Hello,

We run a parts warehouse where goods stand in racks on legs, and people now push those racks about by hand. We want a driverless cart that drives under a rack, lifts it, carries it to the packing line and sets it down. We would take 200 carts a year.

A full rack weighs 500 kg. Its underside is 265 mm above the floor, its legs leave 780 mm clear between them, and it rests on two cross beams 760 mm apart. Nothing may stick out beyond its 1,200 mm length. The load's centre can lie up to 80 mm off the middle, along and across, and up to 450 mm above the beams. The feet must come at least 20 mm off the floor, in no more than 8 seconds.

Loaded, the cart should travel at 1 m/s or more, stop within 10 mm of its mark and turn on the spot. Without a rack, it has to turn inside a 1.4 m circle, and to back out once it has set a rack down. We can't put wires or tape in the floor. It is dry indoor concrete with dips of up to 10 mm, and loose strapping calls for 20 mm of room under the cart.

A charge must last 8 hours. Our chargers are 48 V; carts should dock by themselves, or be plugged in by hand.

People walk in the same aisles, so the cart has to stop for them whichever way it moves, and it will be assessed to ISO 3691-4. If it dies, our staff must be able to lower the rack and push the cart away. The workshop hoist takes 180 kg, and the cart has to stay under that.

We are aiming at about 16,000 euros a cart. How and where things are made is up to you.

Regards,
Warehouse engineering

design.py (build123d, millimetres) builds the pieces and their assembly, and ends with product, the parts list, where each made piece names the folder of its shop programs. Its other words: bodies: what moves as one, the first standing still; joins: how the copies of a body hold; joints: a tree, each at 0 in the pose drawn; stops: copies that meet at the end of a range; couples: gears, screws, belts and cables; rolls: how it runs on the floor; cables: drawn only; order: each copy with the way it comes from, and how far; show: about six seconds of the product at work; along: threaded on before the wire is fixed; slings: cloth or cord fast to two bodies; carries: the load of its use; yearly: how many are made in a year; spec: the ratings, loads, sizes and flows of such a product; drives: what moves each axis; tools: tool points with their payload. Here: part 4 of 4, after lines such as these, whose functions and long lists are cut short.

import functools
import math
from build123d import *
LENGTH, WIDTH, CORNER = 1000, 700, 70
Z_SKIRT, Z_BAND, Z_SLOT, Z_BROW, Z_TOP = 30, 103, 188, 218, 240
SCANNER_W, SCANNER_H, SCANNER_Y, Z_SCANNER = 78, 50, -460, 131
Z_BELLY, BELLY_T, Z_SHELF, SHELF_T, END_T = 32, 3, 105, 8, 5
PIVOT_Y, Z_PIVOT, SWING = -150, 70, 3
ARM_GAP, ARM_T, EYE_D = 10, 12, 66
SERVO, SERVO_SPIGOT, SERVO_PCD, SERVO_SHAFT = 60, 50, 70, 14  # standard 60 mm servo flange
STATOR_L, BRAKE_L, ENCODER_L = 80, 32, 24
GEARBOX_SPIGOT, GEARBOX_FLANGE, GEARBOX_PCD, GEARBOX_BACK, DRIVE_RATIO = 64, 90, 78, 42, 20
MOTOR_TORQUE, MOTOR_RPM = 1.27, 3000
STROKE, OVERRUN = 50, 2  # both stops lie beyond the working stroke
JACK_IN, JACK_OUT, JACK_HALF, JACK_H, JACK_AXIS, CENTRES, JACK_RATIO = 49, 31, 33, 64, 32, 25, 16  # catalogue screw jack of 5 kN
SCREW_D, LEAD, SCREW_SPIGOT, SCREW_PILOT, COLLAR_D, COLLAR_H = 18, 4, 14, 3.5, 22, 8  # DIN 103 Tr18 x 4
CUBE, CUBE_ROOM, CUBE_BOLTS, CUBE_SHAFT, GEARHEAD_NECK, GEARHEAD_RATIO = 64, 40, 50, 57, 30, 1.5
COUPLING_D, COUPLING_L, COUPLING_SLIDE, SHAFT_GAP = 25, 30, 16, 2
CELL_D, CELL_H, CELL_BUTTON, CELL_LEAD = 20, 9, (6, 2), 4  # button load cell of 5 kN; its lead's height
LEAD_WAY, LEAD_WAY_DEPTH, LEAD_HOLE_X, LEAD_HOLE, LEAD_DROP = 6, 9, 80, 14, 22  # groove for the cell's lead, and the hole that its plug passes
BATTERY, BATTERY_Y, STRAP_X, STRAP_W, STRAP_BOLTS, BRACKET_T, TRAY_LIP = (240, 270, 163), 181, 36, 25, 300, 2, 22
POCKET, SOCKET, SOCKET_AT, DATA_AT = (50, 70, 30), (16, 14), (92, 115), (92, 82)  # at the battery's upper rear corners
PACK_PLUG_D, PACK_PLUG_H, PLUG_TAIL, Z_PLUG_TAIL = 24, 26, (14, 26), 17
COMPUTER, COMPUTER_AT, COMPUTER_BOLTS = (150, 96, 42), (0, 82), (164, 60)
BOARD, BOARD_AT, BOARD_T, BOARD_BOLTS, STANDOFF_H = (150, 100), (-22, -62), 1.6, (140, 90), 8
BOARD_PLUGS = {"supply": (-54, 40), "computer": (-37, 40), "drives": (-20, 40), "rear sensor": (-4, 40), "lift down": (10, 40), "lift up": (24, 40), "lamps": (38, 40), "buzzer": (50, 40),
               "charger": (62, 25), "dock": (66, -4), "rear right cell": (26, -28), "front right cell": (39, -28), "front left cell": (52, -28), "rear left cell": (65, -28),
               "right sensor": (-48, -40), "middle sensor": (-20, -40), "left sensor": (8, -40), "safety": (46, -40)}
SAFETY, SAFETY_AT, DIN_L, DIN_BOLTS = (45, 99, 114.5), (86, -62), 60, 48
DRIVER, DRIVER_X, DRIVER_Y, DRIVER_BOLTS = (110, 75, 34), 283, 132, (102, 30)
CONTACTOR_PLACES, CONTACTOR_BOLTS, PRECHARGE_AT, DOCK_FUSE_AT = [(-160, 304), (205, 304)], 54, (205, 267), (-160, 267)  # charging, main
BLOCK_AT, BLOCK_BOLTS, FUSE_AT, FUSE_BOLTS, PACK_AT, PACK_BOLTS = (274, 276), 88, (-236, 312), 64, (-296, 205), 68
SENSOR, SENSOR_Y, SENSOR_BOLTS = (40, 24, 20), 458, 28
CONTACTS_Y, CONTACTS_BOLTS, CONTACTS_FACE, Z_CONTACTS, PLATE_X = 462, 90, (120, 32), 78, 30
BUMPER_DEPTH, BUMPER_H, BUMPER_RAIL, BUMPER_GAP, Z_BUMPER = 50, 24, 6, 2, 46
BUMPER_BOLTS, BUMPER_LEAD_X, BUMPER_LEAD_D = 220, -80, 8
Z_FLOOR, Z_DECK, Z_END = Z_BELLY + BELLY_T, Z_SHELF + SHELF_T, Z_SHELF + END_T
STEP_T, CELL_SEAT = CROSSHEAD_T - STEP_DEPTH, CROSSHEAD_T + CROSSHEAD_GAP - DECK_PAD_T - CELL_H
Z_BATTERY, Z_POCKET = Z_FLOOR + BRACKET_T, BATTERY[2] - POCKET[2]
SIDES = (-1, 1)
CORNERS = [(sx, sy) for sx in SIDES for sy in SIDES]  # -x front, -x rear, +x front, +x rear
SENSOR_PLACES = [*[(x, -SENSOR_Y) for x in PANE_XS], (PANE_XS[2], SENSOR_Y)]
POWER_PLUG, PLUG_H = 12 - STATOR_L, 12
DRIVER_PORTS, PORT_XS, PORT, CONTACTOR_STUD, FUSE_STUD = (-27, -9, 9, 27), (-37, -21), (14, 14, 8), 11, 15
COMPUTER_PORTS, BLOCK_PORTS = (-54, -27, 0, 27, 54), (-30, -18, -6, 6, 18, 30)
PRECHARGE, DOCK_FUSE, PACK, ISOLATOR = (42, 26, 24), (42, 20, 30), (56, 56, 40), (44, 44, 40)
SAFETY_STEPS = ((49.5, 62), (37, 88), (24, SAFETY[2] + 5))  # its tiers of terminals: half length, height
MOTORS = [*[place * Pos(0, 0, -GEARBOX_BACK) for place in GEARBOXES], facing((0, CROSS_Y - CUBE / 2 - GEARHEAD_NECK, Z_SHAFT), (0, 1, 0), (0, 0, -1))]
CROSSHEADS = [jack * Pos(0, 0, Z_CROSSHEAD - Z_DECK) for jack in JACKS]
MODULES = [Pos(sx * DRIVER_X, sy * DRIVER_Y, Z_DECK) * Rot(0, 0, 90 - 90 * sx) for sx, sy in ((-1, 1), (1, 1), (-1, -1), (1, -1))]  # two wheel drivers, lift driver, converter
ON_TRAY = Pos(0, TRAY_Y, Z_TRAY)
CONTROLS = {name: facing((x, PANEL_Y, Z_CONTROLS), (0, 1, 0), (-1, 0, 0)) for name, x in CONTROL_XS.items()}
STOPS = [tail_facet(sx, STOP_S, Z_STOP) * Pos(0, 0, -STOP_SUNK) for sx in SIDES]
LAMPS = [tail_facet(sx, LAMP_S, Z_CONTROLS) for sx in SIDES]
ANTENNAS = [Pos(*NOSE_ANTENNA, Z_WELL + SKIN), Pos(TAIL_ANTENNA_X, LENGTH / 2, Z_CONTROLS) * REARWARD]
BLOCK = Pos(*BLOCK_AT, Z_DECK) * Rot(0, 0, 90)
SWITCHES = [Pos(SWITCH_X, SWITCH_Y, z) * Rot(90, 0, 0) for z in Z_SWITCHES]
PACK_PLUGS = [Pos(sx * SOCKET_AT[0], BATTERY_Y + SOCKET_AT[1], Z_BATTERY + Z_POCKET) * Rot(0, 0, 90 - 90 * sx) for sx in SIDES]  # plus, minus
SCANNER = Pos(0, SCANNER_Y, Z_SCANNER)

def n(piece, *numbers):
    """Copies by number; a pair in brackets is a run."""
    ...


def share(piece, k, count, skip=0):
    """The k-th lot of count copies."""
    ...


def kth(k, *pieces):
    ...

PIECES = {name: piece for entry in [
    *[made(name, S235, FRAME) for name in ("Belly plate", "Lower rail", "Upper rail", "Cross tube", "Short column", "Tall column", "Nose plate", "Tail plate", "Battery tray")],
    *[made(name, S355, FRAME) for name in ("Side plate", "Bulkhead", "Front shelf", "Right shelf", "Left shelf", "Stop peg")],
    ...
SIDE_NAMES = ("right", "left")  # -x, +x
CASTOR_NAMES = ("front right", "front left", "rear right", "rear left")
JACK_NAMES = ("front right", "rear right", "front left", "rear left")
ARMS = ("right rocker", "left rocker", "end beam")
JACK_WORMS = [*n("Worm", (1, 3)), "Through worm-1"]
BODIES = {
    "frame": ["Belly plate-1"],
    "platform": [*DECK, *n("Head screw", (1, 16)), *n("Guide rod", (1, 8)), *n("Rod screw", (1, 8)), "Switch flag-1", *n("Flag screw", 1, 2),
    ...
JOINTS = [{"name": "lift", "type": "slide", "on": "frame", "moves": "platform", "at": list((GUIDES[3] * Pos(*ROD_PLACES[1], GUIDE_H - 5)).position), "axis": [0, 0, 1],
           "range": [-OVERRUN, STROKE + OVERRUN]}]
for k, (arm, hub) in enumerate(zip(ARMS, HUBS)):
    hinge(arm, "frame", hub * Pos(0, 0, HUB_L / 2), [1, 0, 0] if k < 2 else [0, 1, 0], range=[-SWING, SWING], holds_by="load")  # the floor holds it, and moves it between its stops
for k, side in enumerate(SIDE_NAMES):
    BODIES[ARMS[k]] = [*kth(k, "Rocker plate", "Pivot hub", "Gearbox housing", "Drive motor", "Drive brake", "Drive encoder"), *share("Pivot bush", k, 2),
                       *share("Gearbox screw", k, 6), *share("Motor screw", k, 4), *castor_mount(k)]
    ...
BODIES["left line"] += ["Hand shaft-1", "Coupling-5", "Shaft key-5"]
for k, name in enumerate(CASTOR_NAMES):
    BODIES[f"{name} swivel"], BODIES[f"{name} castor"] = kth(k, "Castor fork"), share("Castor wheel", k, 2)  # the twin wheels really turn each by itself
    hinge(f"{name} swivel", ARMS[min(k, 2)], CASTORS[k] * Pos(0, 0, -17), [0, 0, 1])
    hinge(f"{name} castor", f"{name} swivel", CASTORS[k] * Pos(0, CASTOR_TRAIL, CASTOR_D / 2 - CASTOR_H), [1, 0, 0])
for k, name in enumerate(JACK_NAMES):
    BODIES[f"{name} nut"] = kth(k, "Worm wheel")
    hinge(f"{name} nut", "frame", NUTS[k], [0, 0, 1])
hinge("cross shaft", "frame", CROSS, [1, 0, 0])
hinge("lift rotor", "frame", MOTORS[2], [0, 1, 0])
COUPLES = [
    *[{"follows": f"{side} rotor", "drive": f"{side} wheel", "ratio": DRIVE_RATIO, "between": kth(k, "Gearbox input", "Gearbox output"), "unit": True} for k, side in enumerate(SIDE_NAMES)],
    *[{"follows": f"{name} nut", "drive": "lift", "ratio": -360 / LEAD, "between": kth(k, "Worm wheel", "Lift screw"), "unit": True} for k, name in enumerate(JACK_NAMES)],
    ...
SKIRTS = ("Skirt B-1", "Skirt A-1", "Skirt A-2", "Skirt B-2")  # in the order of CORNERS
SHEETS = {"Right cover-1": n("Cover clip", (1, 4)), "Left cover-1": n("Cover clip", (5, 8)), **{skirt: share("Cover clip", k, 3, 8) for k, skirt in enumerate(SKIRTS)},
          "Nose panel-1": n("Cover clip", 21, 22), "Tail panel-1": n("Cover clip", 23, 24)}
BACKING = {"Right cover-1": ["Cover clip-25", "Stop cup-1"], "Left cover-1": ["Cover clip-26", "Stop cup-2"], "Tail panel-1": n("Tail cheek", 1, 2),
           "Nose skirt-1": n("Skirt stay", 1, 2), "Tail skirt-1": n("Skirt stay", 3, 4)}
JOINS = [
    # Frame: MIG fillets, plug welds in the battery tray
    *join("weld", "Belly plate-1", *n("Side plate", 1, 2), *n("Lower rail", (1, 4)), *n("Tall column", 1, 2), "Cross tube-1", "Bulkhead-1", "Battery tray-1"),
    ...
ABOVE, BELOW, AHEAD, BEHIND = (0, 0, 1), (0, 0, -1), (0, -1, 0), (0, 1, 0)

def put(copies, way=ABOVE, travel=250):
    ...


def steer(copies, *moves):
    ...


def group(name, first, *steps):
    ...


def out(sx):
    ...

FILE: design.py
def castor_steps(k):
    return [group(f"castor {k + 1}", kth(k, "Castor plate", "Castor fork") + share("Castor wheel", k, 2)), put(f"@castor {k + 1}", BELOW, 60),
            *[put(share("Castor nut", 2 * k + half, 2), out(sx), 40) for half, sx in enumerate(SIDES)], put(share("Castor screw", k, 4), ABOVE, 70)]


def motor_steps(k, parts, way):
    return [put(parts, way, 60), put(share("Motor screw", k, 4), way, 150)]


def rocker_steps(k, sx):
    outside, inside = out(sx), out(-sx)
    return [
        group(f"wheel {k + 1}", f"Wheel core-{k + 1}", {"put": kth(k, "Wheel tread"), "in_place": "poured"}),
        group(f"drive {k + 1}", kth(k, "Gearbox housing", "Gearbox output", "Gearbox input"), *motor_steps(k, kth(k, "Drive motor", "Drive rotor", "Drive brake", "Drive encoder"), inside)),
        castor_steps(k)[0],
        group(ARMS[k], kth(k, "Rocker plate"), put(kth(k, "Pivot hub"), outside, 60), put(kth(k, "Castor pad"), BELOW, 80),
              put(f"Pivot bush-{2 * k + 1}", inside, 40), put(f"Pivot bush-{2 * k + 2}", outside, 40), *castor_steps(k)[1:],
              put(f"@drive {k + 1}", inside, 80), put(share("Gearbox screw", k, 6), outside, 60), put(f"@wheel {k + 1}", outside, 60), put(share("Wheel screw", k, 6), outside, 40)),
        put(f"@{ARMS[k]}", outside, 320), put(kth(k, "Pivot pin"), outside, 160)]


def slid(copies, way, by=COUPLING_SLIDE):
    """Lowered beside its place and pushed home."""
    return steer(copies, [by * c for c in way], (0, 0, 150))


def jack_steps(k):
    """Its worm is turned first until its screw stands at the common height, 0.25 a turn."""
    jack = [JACK_WORMS[k], *kth(k, "Jack housing", "Worm wheel", "Lift screw")]
    return [slid(jack, BEHIND) if CORNERS[k][1] > 0 else put(jack),
            group(f"guide {k + 1}", kth(k, "Guide block"), put(share("Lower guide bush", k, 2), BELOW, 30), put(share("Guide bush", k, 2), ABOVE, 30)),
            put(f"@guide {k + 1}"), put(share("Jack screw", k, 4))]


def line_steps(k, sx):
    return [
        slid(f"Coupling-{2 * k + 1}", BEHIND),
        group(f"line shaft {k + 1}", kth(k, "Line shaft"), put(share("Shaft key", k, 2), out(sx), 10)), slid(f"@line shaft {k + 1}", BEHIND),
        slid(f"Coupling-{2 * k + 2}", BEHIND), *jack_steps(2 * k + 1)]


def lift_steps(k):
    flag = [put("Switch flag-1", BEHIND, 20), put(n("Flag screw", 1, 2), BEHIND, 30)] if k == 1 else []
    return [
        put(kth(k, "Bellows")), put(kth(k, "Screw head")), put(kth(k, "Spring pin"), (0, -CORNERS[k][1], 0), 60),
        group(f"crosshead {k + 1}", kth(k, "Crosshead"), put(share("Guide rod", k, 2), BELOW, 20), put(share("Rod screw", k, 2), ABOVE, 40), *flag),
        put(f"@crosshead {k + 1}"), put(share("Head screw", k, 4)), put(kth(k, "Load cell"))]


def cover_steps(sheet, way, travel=250, fittings=()):
    name, clips = sheet.lower().replace("-", " "), SHEETS[sheet]
    inward = [-c for c in way] if way != BELOW else ABOVE
    return [group(name, sheet, put(clips + BACKING.get(sheet, []), inward, 160), *fittings), put(f"@{name}", way, travel),
            put([c.replace("Cover clip", "Clip screw") for c in clips], BELOW, 100)]


def control_steps(name, front, contacts=None):
    nut = kth(list(CONTROLS).index(name), "Panel nut")
    return [put(front, BEHIND, 90), slid(nut, AHEAD, 12 if contacts else 42), *([slid(contacts, AHEAD, 6)] if contacts else [])]


def facet_steps(k):
    """A side cover's stop button and lamp."""
    outside = list(Plane(STOPS[k]).z_dir)
    inside = [-c for c in outside]
    return [put(kth(k, "Stop button", "Stop head"), outside, 60), put(kth(k, "Lamp", "Lamp lens"), outside, 60),
            put(n("Panel nut", len(CONTROLS) + k + 1, len(CONTROLS) + k + 3), inside, 60), put(kth(k, "Stop contacts"), inside, 20)]


# The frame, arms, deck and covers are welded and coated before anything is fitted to them; the harness goes in after the ducts
ORDER = [
    # Frame
    {"put": ["Belly plate-1"]}, put(n("Belly nut", (1, 8))), put(n("Belly nut", (9, 12)), BELOW, 20),
    put("Cross tube-1"), put(n("Lower rail", (1, 4))), put(n("Tall column", 1, 2)), put("Bulkhead-1"), put(n("Upper rail", 1, 2)), put(n("Side plate", 1, 2)),
    put("Stop peg-1", out(-1), 60), put("Stop peg-2", out(1), 60), put(n("Stop peg", 3, 4), BEHIND, 60), put(n("Short column", (1, 8))), put("Battery tray-1"),
    put(kth(0, "Front shelf", "Right shelf", "Left shelf", "Nose plate", "Tail plate")), put(n("Eye bolt", (1, 4))),
    # Running gear
    *[put(copies, way, 160) for k, way in enumerate((out(-1), out(1), BEHIND)) for copies in (kth(k, "Pivot boss"), share("Boss screw", k, 4))],
    *rocker_steps(0, -1), *rocker_steps(1, 1), castor_steps(2)[0], castor_steps(3)[0],
    group("end beam", "Beam plate-1", put("Pivot hub-3", BEHIND, 60), put(n("Castor pad", 3, 4), BELOW, 80), put("Pivot bush-5", AHEAD, 40), put("Pivot bush-6", BEHIND, 40),
          *castor_steps(2)[1:], *castor_steps(3)[1:]),
    slid("@end beam", BEHIND, ARM_T + 1), put("Pivot pin-3", BEHIND, 200),
    # Electronics bay
    *[put(kth(k, "Damper foot", "Damper rubber", "Damper top")) for k in range(4)], put(n("Damper screw", (1, 4)), BELOW, 20),
    group("electronics", "Electronics tray-1", put(n("Tray nut", (1, 6)) + n("Standoff nut", (1, 4)), BELOW, 20),
          put(["Computer-1", "DIN rail-1", *n("Board standoff", (1, 4))]), put(n("Computer screw", (1, 4)) + n("Rail screw", 1, 2)),
          put(["Control board-1", "Safety controller-1"]), put(n("Board screw", (1, 4)))),
    put("@electronics"), put(n("Damper nut", (1, 4))),
    # Lift
    *jack_steps(0), *jack_steps(2), slid(n("Oldham coupling", 1, 2), BEHIND),
    group("lift drive", kth(0, "Gearhead case", "Gearhead input", "Gearhead output"), *motor_steps(2, kth(0, "Lift motor", "Lift rotor", "Lift encoder"), AHEAD),
          *[put(copies, out(sx), 40) for k, sx in enumerate(SIDES) for copies in (kth(k + 2, "Oldham coupling"), kth(k, "Bevel case", "Bevel input", "Bevel output"))]),
    slid("@lift drive", BEHIND), put(n("Cube screw", (1, 12))), *line_steps(0, -1), *line_steps(1, 1),
    slid("Coupling-5", BEHIND), group("hand shaft", "Hand shaft-1", put("Shaft key-5", out(1), 10)), slid("@hand shaft", BEHIND),
    group("hand bracket", "Hand bracket-1", put("Hand bush-1", BEHIND, 10)), put("@hand bracket", BEHIND, 60), put(n("Bracket screw", 12, 13)),
    put(n("Shaft guard", 1, 2)), *[put(share("Guard screw", k, 2), out(-sx), 60) for k, sx in enumerate(SIDES)],
    # Power and sensors
    put([*n("Servo driver", (1, 3)), *n("Contactor", 1, 2), *kth(0, "Converter", "Fuse block", "Main fuse", "Precharge module", "Dock fuse", "Switch bracket")]),
    put(n("Module screw", (1, 18))),
    put("Switch nut-1", AHEAD, 60), put("Switch nut-3", AHEAD, 60), group("switch 1", "Lift switch-1", put("Switch nut-2", BEHIND, 50)), group("switch 2", "Lift switch-2", put("Switch nut-4", BEHIND, 50)),
    slid("@switch 1", BEHIND, 15), slid("@switch 2", BEHIND, 15), put("Release pack-1"), put(n("Switchgear screw", (1, 14))),
    put(n("Infrared sensor", (1, 3)), AHEAD, 80), put(["Infrared sensor-4"], BEHIND, 80), put(["Charging block-1", *n("Charging plate", 1, 2)], BEHIND, 80),
    put(n("Sensor screw", (1, 8)) + n("Charging screw", 1, 2)),
    group("scanner", kth(0, "Scanner", "Scanner head"), put("Scanner bracket-1", BELOW, 30), put(n("Scanner screw", (1, 4)), BELOW, 40)),
    put(n("Well post", 1, 2)), put("@scanner"), put("Control panel-1"), put(n("Bracket screw", (1, 7))),
    *control_steps("start", kth(0, "Start button", "Start cap")), *control_steps("socket", "Charging socket-1"), *control_steps("buzzer", "Buzzer-1"),
    *control_steps("main", "Main switch-1", "Switch contacts-1"), *control_steps("release", "Release switch-1", "Release contacts-1"), *control_steps("isolator", "Isolator-1", "Isolator contacts-1"),
    put(n("Duct post", (1, 4))), put(n("Cable duct", 1, 2)), put("Cross duct-1"), put(n("Duct screw", (1, 4))),
    # Slot, crossheads, battery, platform and covers; the battery goes into a finished harness, and is plugged in with the isolator open
    group("slot", "Slot floor-1", put("Scanner well-1", BELOW, 40), put("Slot wall-1", BEHIND, 40), put("Antenna-1", ABOVE, 20), put("Antenna nut-1", BELOW, 20)),
    put("@slot"), put(n("Slot screw", (1, 4))),
    *[step for k in range(4) for step in lift_steps(k)],
    put("Battery-1"), *[step for k in range(2) for step in (group(f"strap {k + 1}", kth(k, "Battery strap"), put(kth(k, "Strap pad"), BELOW, 180)), put(f"@strap {k + 1}"))],
    put(n("Bracket screw", (8, 11))), put(n("Battery plug", 1, 2)),
    group("deck", "Top plate-1", put(n("Side rib", 1, 2), BELOW, 70), put(["Brow rib-1", *n("Cross rib", (1, 4)), *n("Grip cup", 1, 2), *n("Hoist boss", (1, 4))], BELOW, 70), put(n("Long rib", 1, 2), BELOW, 90),
          put("Apron-1", BELOW, 70), put("Fascia-1", BELOW, 70), put("Front rib-1", BELOW, 90), put(n("Deck pad", (1, 4)), BELOW, 70)),
    put("@deck"), *[put(share("Platform screw", k, 2), out(sx), 40) for k, sx in enumerate(SIDES)],
    *cover_steps("Right cover-1", out(-1), fittings=facet_steps(0)), *cover_steps("Left cover-1", out(1), fittings=facet_steps(1)),
    *[step for skirt in SKIRTS for step in cover_steps(skirt, BELOW, 110)],
    group("nose skirt", "Nose skirt-1", put(n("Skirt stay", 1, 2), ABOVE, 90), put(n("Pane", (1, 3)), BEHIND, 60)), put("@nose skirt", AHEAD, 80),
    group("tail skirt", "Tail skirt-1", put(n("Skirt stay", 3, 4), ABOVE, 90), put("Tail pane-1", AHEAD, 60), put(kth(0, "Bumper rail", "Bumper"), BEHIND, 20), put(n("Bumper screw", 1, 2), AHEAD, 60)),
    put("@tail skirt", BEHIND, 80), put(n("Skirt screw", (1, 8)), BELOW, 30),
    *cover_steps("Nose panel-1", AHEAD, 60), *cover_steps("Tail panel-1", BEHIND, 60, [put("Antenna-2", BEHIND, 20), put("Antenna nut-2", AHEAD, 20)]),
]


# ---------------------------------------------------------------- Harness

def terminal(place, half, body="frame"):
    """A stud or plug: its middle, its half sizes along x, y and z, and the body that carries it."""
    return place.position if isinstance(place, Location) else Vector(place), Vector(half), body


def battery_plug(k):
    return terminal(PACK_PLUGS[k] * Pos(0, 0, Z_PLUG_TAIL), (PLUG_TAIL[1], 0, 0))


def fuse_stud(side):
    return terminal(Pos(*FUSE_AT, Z_DECK) * Pos(side * FUSE_STUD, 0, 28), (7, 7, 4))


def contactor_stud(k, side):
    return terminal(Pos(*CONTACTOR_PLACES[k], Z_DECK) * Pos(side * CONTACTOR_STUD, 0, 57), (7, 7, 7))


def coil(k):
    return terminal((*CONTACTOR_PLACES[k], Z_DECK + 35), (21, 21, 0))


def block_way(k, side):
    return terminal(BLOCK * Pos(BLOCK_PORTS[k], -side * 10, 29), (8, 4.5, 3))


def block_end(k):
    """A thin lead's terminal, in the fuse block's side."""
    return terminal(BLOCK * Pos(BLOCK_PORTS[k], 0, 22), (22, 0, 0))


def box_way(at, size, x, y):
    """On top of the precharge module, the dock's fuse or the release pack."""
    return terminal((at[0] + x, at[1] + y, Z_DECK + size[2] - 4), (0, 0, 4))


def module_plug(k, row, port):
    return terminal(MODULES[k] * Pos(PORT_XS[row], DRIVER_PORTS[port], DRIVER[2] + PORT[2] / 2), [size / 2 for size in PORT])


def motor_plug(k, z):
    """On a drive motor's top, or on the lift motor's right side."""
    middle = MOTORS[k] * Pos(0, SERVO / 2 + PLUG_H / 2, z)
    return terminal(middle, (7, 6, PLUG_H / 2), ARMS[k]) if k < 2 else terminal(middle, (PLUG_H / 2, 7, 6))


def board_plug(name):
    return terminal(ON_TRAY * Pos(*BOARD_AT, STANDOFF_H + BOARD_T) * Pos(*BOARD_PLUGS[name]), (0, 0, 1))


def computer_port(k):
    return terminal(ON_TRAY * Pos(*COMPUTER_AT) * Pos(COMPUTER_PORTS[k], -COMPUTER[1] / 2 - 4, 24), (8, 4, 6.5))


def safety_way(k, tier, side):
    half, high = SAFETY_STEPS[tier]
    return terminal(ON_TRAY * Pos(*SAFETY_AT) * Pos(15 * k, side * (half - 6), high - 5), (0, 6, 5))


def control_lug(place, depth, x=0, y=0):
    return terminal(place * Pos(x, y, 4 - depth), (0, 4, 0))


def isolator_stud(side, up):
    return terminal(CONTROLS["isolator"] * Pos(-side * (ISOLATOR[0] / 2 - 7), up, -6 - ISOLATOR[2]), (7, 7, 7))


def sensor_lead(k):
    return terminal((*SENSOR_PLACES[k], Z_SHELF - SENSOR[2] / 2 - 3), [size / 2 for size in SENSOR])


def scanner_port(side):
    return terminal(SCANNER * Pos(side * 16, 0, 13), (0, SCANNER_W / 2, 0))


def switch_lead(k):
    return terminal(SWITCHES[k], (0, 29, 0))


def charging_lug(x, up=0):
    return terminal((x, CONTACTS_Y - 3, Z_CONTACTS + up), (0, 11, 0))


def cable(d, colour, start, end, *corners, moving=1):
    """Straight runs between the corners, which are bent to 3.6 diameters; the first bends move with what the cable starts on."""
    corners = [Vector(c) for c in corners]

    def face(plug, toward):
        way = (toward - plug[0]).normalized()
        return plug[0] + way * sum(abs(w * h) for w, h in zip(way, plug[1]))

    points = [face(start, corners[0]), *corners, face(end, corners[-1])]
    ways = [(b - a).normalized() for a, b in zip(points, points[1:])]
    through = [(points[0], ways[0])]
    for point, before, after in zip(corners, ways, ways[1:]):
        radius, half = 3.6 * d, math.radians(before.get_angle(after) / 2)
        middle = point + (after - before).normalized() * radius * (1 / math.cos(half) - 1)
        through += [(point - before * radius * math.tan(half), before), (middle, (before + after).normalized()), (point + after * radius * math.tan(half), after)]
    through.append((points[-1], ways[-1]))
    kept = [(k, *step) for k, step in enumerate(through) if k == 0 or (step[0] - through[k - 1][0]).length > 1.5]
    return {"d": d, "finish": f"{colour} rubber", "through": [[start[2] if k <= 3 * moving else "frame", [round(c, 2) for c in at], [round(c, 3) for c in way]] for k, at, way in kept]}


def cell_cable(k, *corners):
    """Along its crosshead's groove and down the hole; from there to the side duct it lies in a loose loop that takes up the stroke."""
    lead = CROSSHEADS[k] * Pos(0, 0, CELL_SEAT + CELL_LEAD)
    down = [(lead * Pos(LEAD_HOLE_X + LEAD_HOLE / 4, 0, z)).position for z in (0, -LEAD_DROP)]
    return cable(3, "black", terminal(lead, (CELL_D / 2, 0, 0), "platform"), board_plug(f"{JACK_NAMES[k]} cell"), *down, *corners, moving=2)


BRAKE_PLUG, ENCODER_PLUG = -STATOR_L - BRAKE_L / 2, -STATOR_L - BRAKE_L - ENCODER_L / 2
ANTENNA_LEADS = [terminal(ANTENNAS[0], (0, 0, 12)), terminal(ANTENNAS[1], (0, 12, 0))]
BATTERY_DATA = terminal(Pos(0, BATTERY_Y, Z_BATTERY + Z_POCKET + PORT[2] / 2) * Pos(*DATA_AT), [size / 2 for size in PORT])
BUMPER_LEAD = terminal((BUMPER_LEAD_X, LENGTH / 2, Z_BUMPER), (0, 10 - BUMPER_GAP, 0))

# Rails
#   48 V, battery, 40 Ah, from its own 100 A fuse and touch-safe plugs through the 60 A main fuse and the isolator on the tail; 10 mm2 cores:
#     through the main contactor and three 20 A fuses to the three servo drivers (11 A rated, 33 A peak a motor; 2 x 2.5 mm2, motor leads 4 x 1.5 mm2);
#     ahead of it, through a 5 A fuse and the main switch, to the converter (2.5 A) and to the precharge module, which fills the drivers before the contactor closes;
#     the hand socket (25 A, 2 x 4 mm2) through its own 30 A fuse, past both contactors: it charges a flat pack, switched on or off, and its pilot bars driving;
#     the dock's plates (50 A) through the charging contactor, which closes only while the board reads a charger's voltage on them, and opens when its current stops;
#     that voltage is tapped by a 50 mm lead of 1.5 mm2 and a 0.5 A fuse with 47 k in series, so its thin cable to the board carries 1.3 mA at the most.
#   24 V, converter, 6 A, to the control board (5 A fuse); it stands through every stop, so the encoders keep their counts:
#     computer 1 A; the drivers' logic and the back-up pack's charger 0.5 A; charging contactor 0.25 A; lamps, buzzer, four infrared sensors and two lift switches 0.2 A;
#     safety controller 1.4 A, with what it feeds: scanner 0.25 A, main contactor and precharge relay 0.3 A, two brakes 0.3 A each.
#   24 V, back-up pack, 0.8 Ah: the key switch puts it on both brakes and bars the drives, so that a dead cart can be pushed for an hour.
#   5 V, regulator on the control board, 0.2 A: its controller and CAN transceiver, and the four load cells with their amplifiers.
# Each motor, brake and encoder has its own lead to its driver; the drivers, the battery, the safety controller and the computer share the board's CAN bus.
#   Each of the board's three CAN sockets has a TVS array beside its pins.
# Stops (IEC 61800-5-2, SS1): the motors brake at 1.2 m/s2; at standstill, or after 1.2 s, the safety controller takes both torque channels and both poles of the brakes.
#   After a scanner stop the contactor stays in, and the cart goes on by itself 2 s after the field is clear. The controller picks the field by the wheels' speeds.
#   A stop button or the bumper also drops the contactor, whose mirror contact is checked at Start.
#   Backward, on the spot, and with the short field under a rack, the controller allows 0.2 m/s; backward it stops in 25 mm, within the bumper's 42 of foam.
#   The flanks have no sensing edge, so it turns on the spot only at marked places, with lamps and buzzer on.
# Load: the board weighs the deck on its four cells. Over 600 kg, or 3.5 kN on one jack, the lift stops and can only be lowered.
#   The load's window: its centre lies within 100 of the deck's middle, along and across, and at most 500 above it. Off the middle by more, it is set down again, not carried.
# The long runs are tied into the three ducts, on the shaft guards and along the front shelf, 8 clear of the platform and the shafts at the least.
# The cells' leads go to the crossheads; nothing is wired to the deck, so it lifts off.
CABLES = [
    # 48 V from the battery
    cable(7, "red", battery_plug(0), fuse_stud(1), (-150, 292, 187), (-196, 292, 180), (-221, 306, 166)),  # battery plus to the main fuse
    cable(7, "red", fuse_stud(-1), isolator_stud(-1, -11), (-251, 312, 162), (-230, 312, 184), (-180, 362, 184), (-82, 362, 184), (-82, 409, 139)),  # main fuse to the isolator
    cable(7, "red", isolator_stud(1, 11), contactor_stud(1, -1), (-2.5, 378, 161), (-2.5, 348, 190), (70, 348, 190), (90, 348, 170), (194, 348, 170)),  # isolator to the main contactor
    cable(7, "red", contactor_stud(1, 1), block_way(5, -1), (264, 306, 172)),  # main contactor to the drive fuses
    cable(7, "black", battery_plug(1), block_way(4, 1), (150, 296, 187), (180, 294, 196), (284, 294, 196)),  # battery minus to the negative bar
    cable(6, "red", contactor_stud(1, -1), block_way(0, 1),  # ahead of the contactor, to the 5 A and 30 A fuses
          (194, 282, 170), (212, 264, 170), (232, 264, 190), (250, 246, 190), (284, 246, 190)),
    cable(5, "black", block_way(1, 1), control_lug(CONTROLS["main"], 47),  # from the 5 A fuse to the main switch and back
          (284, 258, 164), (266, 258, 182), (184, 340, 182), (74, 340, 182), (60, 354, 182), (60, 386, 150)),
    cable(8, "black", block_way(5, 1), module_plug(0, 0, 0), (284, 306, 168), (284, 330, 192), (250, 364, 192), (-144, 364, 192), (-246, 262, 192), (-246, 159, 192)),  # right driver
    cable(8, "black", block_way(0, -1), module_plug(1, 0, 3), (264, 246, 190), (306, 204, 190), (306, 159, 190), (246, 159, 190)),  # left driver
    cable(8, "black", block_way(4, -1), module_plug(2, 0, 0),  # lift driver
          (264, 294, 164), (264, 324, 194), (234, 354, 194), (-136, 354, 194), (-158, 354, 172), (-326, 354, 172),
          (-326, 50, 172), (-304, 28, 172), (-304, 0, 172), (-304, -20, 192), (-304, -48, 192), (-246, -105, 192)),
    cable(5, "black", block_way(1, -1), module_plug(3, 1, 3), (264, 258, 168), (304, 218, 168), (304, -50, 168), (304, -64, 182), (262, -105, 182)),  # converter
    cable(4, "red", block_end(2), box_way(PRECHARGE_AT, PRECHARGE, 10, 0),  # precharge: from the 5 A fuse, and back to the drive fuses
          (232, 270, 135), (232, 302, 135), (232, 302, 166), (232, 267, 166), (215, 267, 148)),
    # Charging
    cable(7, "red", charging_lug(-46), contactor_stud(0, 1),  # plus plate to the charging contactor
          (-46, 432, 78), (-46, 382, 128), (-46, 382, 156), (-46, 352, 186), (-96, 352, 186), (-112, 352, 170), (-149, 352, 170)),
    cable(7, "red", contactor_stud(0, -1), isolator_stud(1, -11),  # charging contactor to the isolator
          (-171, 328, 170), (-171, 350, 192), (-150, 372, 192), (-56, 372, 192), (-2.5, 372, 139)),
    cable(7, "black", charging_lug(46), block_way(3, 1),  # minus plate to the negative bar
          (46, 410, 78), (104, 410, 136), (104, 364, 182), (182, 364, 182), (264, 282, 182), (284, 282, 162)),
    cable(9, "black", control_lug(CONTROLS["socket"], 28, 0, 3), block_way(2, -1), (95, 390, 153), (95, 356, 186), (178, 356, 186), (264, 270, 186)),  # hand socket to its 30 A fuse
    # Motors, brakes and encoders
    cable(7, "orange", motor_plug(0, POWER_PLUG), module_plug(0, 0, 1),  # right motor
          (-118, -22, 186), (-178, -22, 186), (-178, 30, 168), (-178, 68, 168), (-178, 92, 192), (-226, 141, 192), (-246, 141, 172)),
    cable(4, "black", motor_plug(0, BRAKE_PLUG), module_plug(0, 0, 2),  # right brake
          (-90, -34, 180), (-186, -34, 180), (-186, 30, 166), (-186, 62, 166), (-186, 76, 180), (-232, 123, 180), (-246, 123, 166)),
    cable(5, "green", motor_plug(0, ENCODER_PLUG), module_plug(0, 0, 3),  # right encoder
          (-62, -42, 180), (-194, -42, 180), (-194, 30, 168), (-194, 54, 168), (-194, 68, 182), (-230, 105, 182), (-246, 105, 166)),
    cable(7, "orange", motor_plug(1, POWER_PLUG), module_plug(1, 0, 2),  # left motor
          (118, -22, 186), (178, -22, 186), (178, 30, 168), (178, 68, 168), (178, 92, 192), (226, 141, 192), (246, 141, 172)),
    cable(4, "black", motor_plug(1, BRAKE_PLUG), module_plug(1, 0, 1),  # left brake
          (90, -34, 180), (186, -34, 180), (186, 30, 166), (186, 62, 166), (186, 76, 180), (232, 123, 180), (246, 123, 166)),
    cable(5, "green", motor_plug(1, ENCODER_PLUG), module_plug(1, 0, 0),  # left encoder
          (62, -42, 180), (194, -42, 180), (194, 30, 168), (194, 54, 168), (194, 68, 182), (230, 105, 182), (246, 105, 166)),
    cable(7, "orange", motor_plug(2, POWER_PLUG), module_plug(2, 0, 2),  # lift motor
          (-62, -212, 145), (-114, -264, 144), (-140, -264, 118), (-246, -264, 118), (-246, -196, 186), (-246, -141, 186)),
    cable(5, "green", motor_plug(2, -STATOR_L - ENCODER_L / 2), module_plug(2, 0, 3),  # lift encoder
          (-76, -236, 145), (-110, -270, 145), (-124, -270, 130), (-218, -270, 130), (-246, -242, 130), (-246, -194, 178), (-246, -159, 178)),
    # 24 V, CAN and Ethernet
    cable(5, "black", module_plug(3, 1, 0), board_plug("supply"),  # converter to the board
          (262, -159, 166), (262, -180, 186), (262, -248, 118), (218, -292, 118), (-42, -292, 118), (-76, -292, 84)),
    cable(4, "grey", board_plug("computer"), computer_port(1), (-59, -292, 94), (-27, -292, 94), (-27, -274, 77)),  # computer: supply and CAN
    cable(4, "purple", board_plug("drives"), module_plug(2, 1, 3),  # drive bus: CAN and logic supply
          (-42, -292, 94), (-64, -270, 94), (-92, -270, 122), (-246, -270, 122), (-246, -218, 174), (-262, -202, 174), (-262, -159, 174)),
    cable(4, "purple", module_plug(2, 1, 0), module_plug(0, 1, 3), (-262, -105, 178), (-310, -58, 178), (-310, 56, 178), (-262, 105, 178)),  # on to the right driver
    cable(4, "purple", module_plug(0, 1, 1), module_plug(1, 1, 1),  # on to the left driver
          (-262, 141, 178), (-322, 141, 178), (-322, 350, 178), (-158, 350, 178), (-144, 336, 178), (-70, 336, 178),
          (-60, 346, 178), (58, 346, 178), (68, 336, 178), (198, 336, 178), (244, 290, 178), (244, 176, 178), (262, 158, 178), (262, 123, 178)),
    cable(4, "purple", module_plug(1, 1, 3), BATTERY_DATA,  # on to the battery management
          (262, 159, 168), (262, 174, 184), (244, 192, 184), (244, 274, 184), (126, 274, 184), (114, 263, 184)),
    cable(5, "blue", scanner_port(-1), computer_port(3), (-16, -366, 144), (27, -324, 144), (27, -256, 77)),  # scanner data
    cable(3, "black", ANTENNA_LEADS[0], computer_port(0), (-95, -472, 112), (-95, -332, 112), (-54, -290, 112), (-54, -254, 77)),  # nose antenna
    cable(3, "black", ANTENNA_LEADS[1], computer_port(4),  # tail antenna
          (-133, 468, 150), (-133, 432, 186), (-234, 332, 186), (-328, 332, 186), (-328, -186, 186), (-328, -248, 124), (-328, -274, 124), (6, -274, 124), (54, -274, 77)),
    # Stop circuit
    cable(4, "yellow", board_plug("safety"), safety_way(-1, 0, -1), (24, -372, 96), (24, -386, 110), (38, -400, 110), (71, -400, 110)),  # safety controller: supply and CAN
    cable(5, "yellow", scanner_port(1), safety_way(-1, 1, -1), (16, -410, 144), (16, -396, 130), (40, -396, 106), (71, -396, 136)),  # scanner: supply, protective outputs and field selection
    cable(4, "yellow", control_lug(STOPS[0], 47), safety_way(-1, 1, 1),  # right stop button, both channels
          (-238, 392, 146), (-253, 382, 182), (-328, 306, 182), (-328, -184, 182), (-328, -230, 136), (-284, -274, 136), (71, -274, 136)),
    cable(4, "yellow", control_lug(STOPS[1], 47), safety_way(1, 1, 1),  # left stop button, both channels
          (238, 392, 146), (253, 382, 170), (328, 306, 170), (328, -196, 170), (308, -216, 170), (308, -250, 136), (308, -276, 136), (101, -276, 136)),
    cable(4, "yellow", BUMPER_LEAD, safety_way(0, 1, 1),  # bumper, both channels
          (-80, 480, 46), (-44, 444, 46), (12, 444, 102), (46, 444, 102), (80, 410, 102), (104, 410, 126), (104, 364, 172),
          (266, 364, 172), (324, 306, 172), (324, -186, 172), (304, -206, 172), (304, -242, 136), (304, -268, 136), (86, -268, 136)),
    cable(4, "grey", control_lug(CONTROLS["start"], 42, -5), safety_way(0, 2, 1),  # start button, key switch and socket's pilot
          (-55, 398, 150), (-55, 360, 188), (104, 360, 188), (116, 348, 188), (170, 348, 188), (182, 348, 176),
          (320, 348, 176), (320, -178, 176), (300, -198, 176), (300, -238, 136), (300, -264, 136), (86, -264, 136), (86, -296, 167.5)),
    cable(3, "grey", control_lug(CONTROLS["start"], 42, 5, 4), control_lug(CONTROLS["release"], 47, 0, 10),  # on to the key switch's NC contact
          (-65, 404, 154), (-65, 386, 172), (-95, 386, 172), (-95, 398, 160)),
    cable(3, "grey", control_lug(CONTROLS["start"], 42, 2, -6), control_lug(CONTROLS["socket"], 28, 0, -7),  # on to the socket's pilot
          (-62, 398, 144), (-50, 398, 132), (64, 398, 132), (74, 398, 143), (95, 418, 143)),
    cable(4, "grey", coil(1), safety_way(1, 2, 1),  # main contactor: coil and mirror contact, and the precharge relay
          (205, 370, 148), (236, 370, 180), (260, 346, 180), (316, 346, 180), (316, -192, 180), (316, -238, 134), (316, -264, 134), (300, -280, 134), (134, -280, 134), (101, -280, 167.5)),
    cable(3, "grey", coil(1), box_way(PRECHARGE_AT, PRECHARGE, -12, -7), (205, 274, 148), (218, 260, 148), (218, 260, 172), (193, 260, 172)),  # on to the precharge relay
    cable(5, "yellow", module_plug(0, 1, 2), safety_way(-1, 0, 1),  # right driver: safe torque off, both poles of the brake, and the wheel's speed
          (-262, 123, 178), (-328, 56, 178), (-328, -180, 178), (-328, -222, 136), (-280, -270, 136), (-140, -270, 136), (-128, -258, 136), (44, -258, 136), (71, -258, 110)),
    cable(5, "yellow", module_plug(1, 1, 0), safety_way(1, 0, 1),  # left driver: the same
          (262, 105, 182), (310, 56, 182), (310, 42, 168), (310, -196, 168), (310, -232, 132), (310, -272, 132), (136, -272, 132), (122, -258, 132), (101, -258, 110)),

    cable(4, "yellow", module_plug(2, 1, 2), safety_way(-1, 2, 1),  # lift driver: safe torque off
          (-262, -141, 178), (-262, -204, 178), (-252, -214, 178), (-252, -260, 132), (-234, -278, 132), (34, -278, 132), (71, -278, 167.5)),
    # Brake release
    cable(4, "black", box_way(PACK_AT, PACK, 18, 18), control_lug(CONTROLS["release"], 47, 0, -10),  # back-up pack to the key switch and back
          (-278, 223, 176), (-318, 223, 176), (-318, 346, 176), (-168, 346, 176), (-146, 346, 198), (-126, 346, 178), (-95, 376, 178), (-95, 376, 140)),
    cable(4, "black", box_way(PACK_AT, PACK, 18, -18), module_plug(0, 1, 0),  # to the right brake, and the pack's charge from the bus
          (-278, 187, 174), (-310, 187, 174), (-310, 140, 174), (-280, 140, 174), (-262, 159, 174)),
    cable(4, "black", box_way(PACK_AT, PACK, 18, 0), module_plug(1, 1, 2),  # to the left brake
          (-278, 205, 172), (-314, 240, 172), (-314, 342, 172), (-166, 342, 172), (-146, 342, 192), (-80, 342, 192), (-64, 345, 197),
          (64, 345, 197), (80, 342, 192), (238, 342, 192), (252, 342, 178), (312, 342, 178), (312, 141, 178), (262, 141, 178)),
    # Sensors and signals
    cable(4, "grey", coil(0), board_plug("charger"),  # charging contactor's coil
          (-260, 304, 148), (-294, 304, 182), (-322, 276, 182), (-322, -198, 182), (-322, -252, 128), (-322, -274, 128), (40, -274, 128), (40, -308, 94)),
    cable(3, "red", contactor_stud(0, 1), box_way(DOCK_FUSE_AT, DOCK_FUSE, 11, 0), (-149, 267, 170)),  # plates' side of the charging contactor to the dock's fuse
    cable(3, "grey", box_way(DOCK_FUSE_AT, DOCK_FUSE, -11, 0), board_plug("dock"),  # the dock's voltage, behind its fuse and resistor
          (-171, 267, 160), (-226, 267, 160), (-256, 297, 168), (-290, 297, 168), (-308, 279, 166),
          (-308, -194, 166), (-308, -214, 146), (-308, -284, 146), (44, -284, 146), (44, -336, 94)),
    cell_cable(0, (-256, -130, 200), (-314, -130, 186), (-314, -196, 186), (-314, -240, 142), (-314, -284, 142), (17, -284, 142), (17, -332, 94), (17, -360, 94)),  # front right load cell
    cell_cable(1, (-256, 74, 200), (-318, 74, 186), (-318, -196, 186), (-318, -240, 142), (-318, -288, 142), (4, -288, 142), (4, -336, 94), (4, -360, 94)),  # rear right load cell
    cell_cable(2, (256, -130, 200), (320, -130, 186), (320, -200, 186), (320, -244, 142), (320, -284, 142), (52, -284, 142), (52, -338, 94), (30, -360, 94)),  # front left load cell
    cell_cable(3, (256, 74, 200), (324, 74, 186), (324, -200, 186), (324, -244, 142), (324, -288, 142), (58, -288, 142), (58, -344, 94), (43, -360, 94)),  # rear left load cell
    cable(4, "grey", control_lug(LAMPS[1], 42, 5), board_plug("lamps"),  # lamps
          (183, 438, 150), (183, 412, 176), (242, 352, 176), (330, 352, 176), (330, -196, 176), (330, -268, 126), (32, -268, 126), (32, -292, 102), (16, -292, 86)),
    cable(4, "grey", control_lug(LAMPS[1], 42, -5), control_lug(LAMPS[0], 42), (192.5, 428, 150), (156, 428, 114), (-152, 428, 114), (-187.5, 428, 150)),  # the second lamp in parallel
    cable(3, "grey", control_lug(CONTROLS["buzzer"], 42), board_plug("buzzer"),  # buzzer
          (25, 402, 150), (25, 366, 186), (330, 366, 186), (330, -190, 186), (330, -272, 128), (82, -272, 128), (48, -272, 94), (28, -292, 94)),
    cable(3, "grey", sensor_lead(0), board_plug("right sensor"), (-102, -404, 92), (-70, -372, 92)),  # right infrared sensor
    cable(3, "grey", sensor_lead(1), board_plug("middle sensor"), (0, -414, 92), (-42, -372, 92)),  # middle infrared sensor
    cable(3, "grey", sensor_lead(2), board_plug("left sensor"), (102, -432, 92), (46, -432, 92), (-14, -372, 92)),  # left infrared sensor
    cable(3, "grey", sensor_lead(3), board_plug("rear sensor"),  # rear infrared sensor
          (102, 424, 92), (102, 370, 146), (138, 370, 182), (184, 370, 182), (216, 338, 182), (312, 338, 182),
          (312, -206, 182), (312, -248, 140), (312, -274, 140), (312, -292, 122), (12, -292, 122), (2, -282, 122), (-26, -282, 94), (-26, -292, 84)),
    cable(3, "grey", switch_lead(0), board_plug("lift down"),  # lift down switch
          (-270, 304, 129), (-270, 304, 152), (-306, 304, 188), (-326, 284, 188), (-326, -192, 188), (-326, -252, 128), (-326, -278, 128), (-44, -278, 128), (-12, -278, 96), (-12, -292, 82)),
    cable(3, "grey", switch_lead(1), board_plug("lift up"),  # lift up switch
          (-270, 304, 191), (-330, 304, 191), (-330, -186, 190), (-332, -252, 124), (-332, -278, 124), (-48, -278, 124), (-12, -278, 88), (2, -292, 88)),
]

WHEEL_TORQUE = round(MOTOR_TORQUE * DRIVE_RATIO * 0.9, 1)  # planetary gearing at 90 %
LIFT_FORCE = round(MOTOR_TORQUE * GEARHEAD_RATIO * JACK_RATIO * 2 * math.pi / (LEAD / 1000) * 0.2, -2)  # bevels, worms and screws at 20 % in all

product = {
    "name": "Lifting platform transport AGV, 500 kg",
    "yearly": 200,
    "pieces": PIECES,
    "bodies": BODIES,
    "joins": JOINS,
    "joints": JOINTS,
    "couples": COUPLES,
    "stops": [
        {"joint": "lift", "at": -OVERRUN, "between": ["Screw head-4", "Jack housing-4"]},
        {"joint": "lift", "at": STROKE + OVERRUN, "between": ["Lift screw-4", "Jack housing-4"]},
        *[{"joint": arm, "at": end * SWING, "between": [plate, f"Stop peg-{k + 1}"]} for k, (arm, plate) in enumerate(zip(ARMS, [*n("Rocker plate", 1, 2), "Beam plate-1"])) for end in SIDES],
    ],
    "drives": [
        *[{"joint": f"{side} wheel", "by": kth(k, "Drive motor", "Drive rotor"), "rated": WHEEL_TORQUE, "peak": 3 * WHEEL_TORQUE, "speed": 6 * MOTOR_RPM / DRIVE_RATIO, "brake": True} for k, side in enumerate(SIDE_NAMES)],
        # The lift's driver allows no more than rated current, which two jacks and the deck bear, and half of that when lowering, homing or past a switch
        {"joint": "lift", "by": ["Lift motor-1", "Lift rotor-1"], "rated": LIFT_FORCE, "peak": LIFT_FORCE, "speed": round(MOTOR_RPM / 60 / GEARHEAD_RATIO / JACK_RATIO * LEAD, 2)},
    ],
    "tools": [{"on": "Top plate-1", "at": [0, 0, Z_TOP], "payload_kg": 500}],
    "carries": [{"on": ["Top plate-1"], "newtons": 4905}],
    # It also steers, and turns on the spot, by the two wheels' speeds; only the straight run is listed
    "rolls": {"along": [0, -1, 0], "wheels": [*[[f"{side} wheel", f"Wheel tread-{k + 1}"] for k, side in enumerate(SIDE_NAMES)],
                                              *[[f"{name} castor", *share("Castor wheel", k, 2)] for k, name in enumerate(CASTOR_NAMES)]]},
    "slings": [[f"Bellows-{k + 1}", "frame", "platform"] for k in range(4)],  # they fold, but never come taut or stop the lift
    "cables": CABLES,
    "order": ORDER,
    "show": [
        {"move": {"roll": 500}, "seconds": 1.5},
        {"move": {"lift": STROKE}, "seconds": 2},
        {"move": {"roll": 450, **{f"{name} swivel": 180 for name in CASTOR_NAMES}}, "seconds": 0.5},
        {"move": {"roll": 0}, "seconds": 1.5},
        {"move": {"lift": 0}, "seconds": 2},
    ],
    "spec": {"size": [LENGTH + BUMPER_DEPTH, WIDTH, Z_TOP], "grams": 160000, "volts": 48, "run_hours": 8},
}
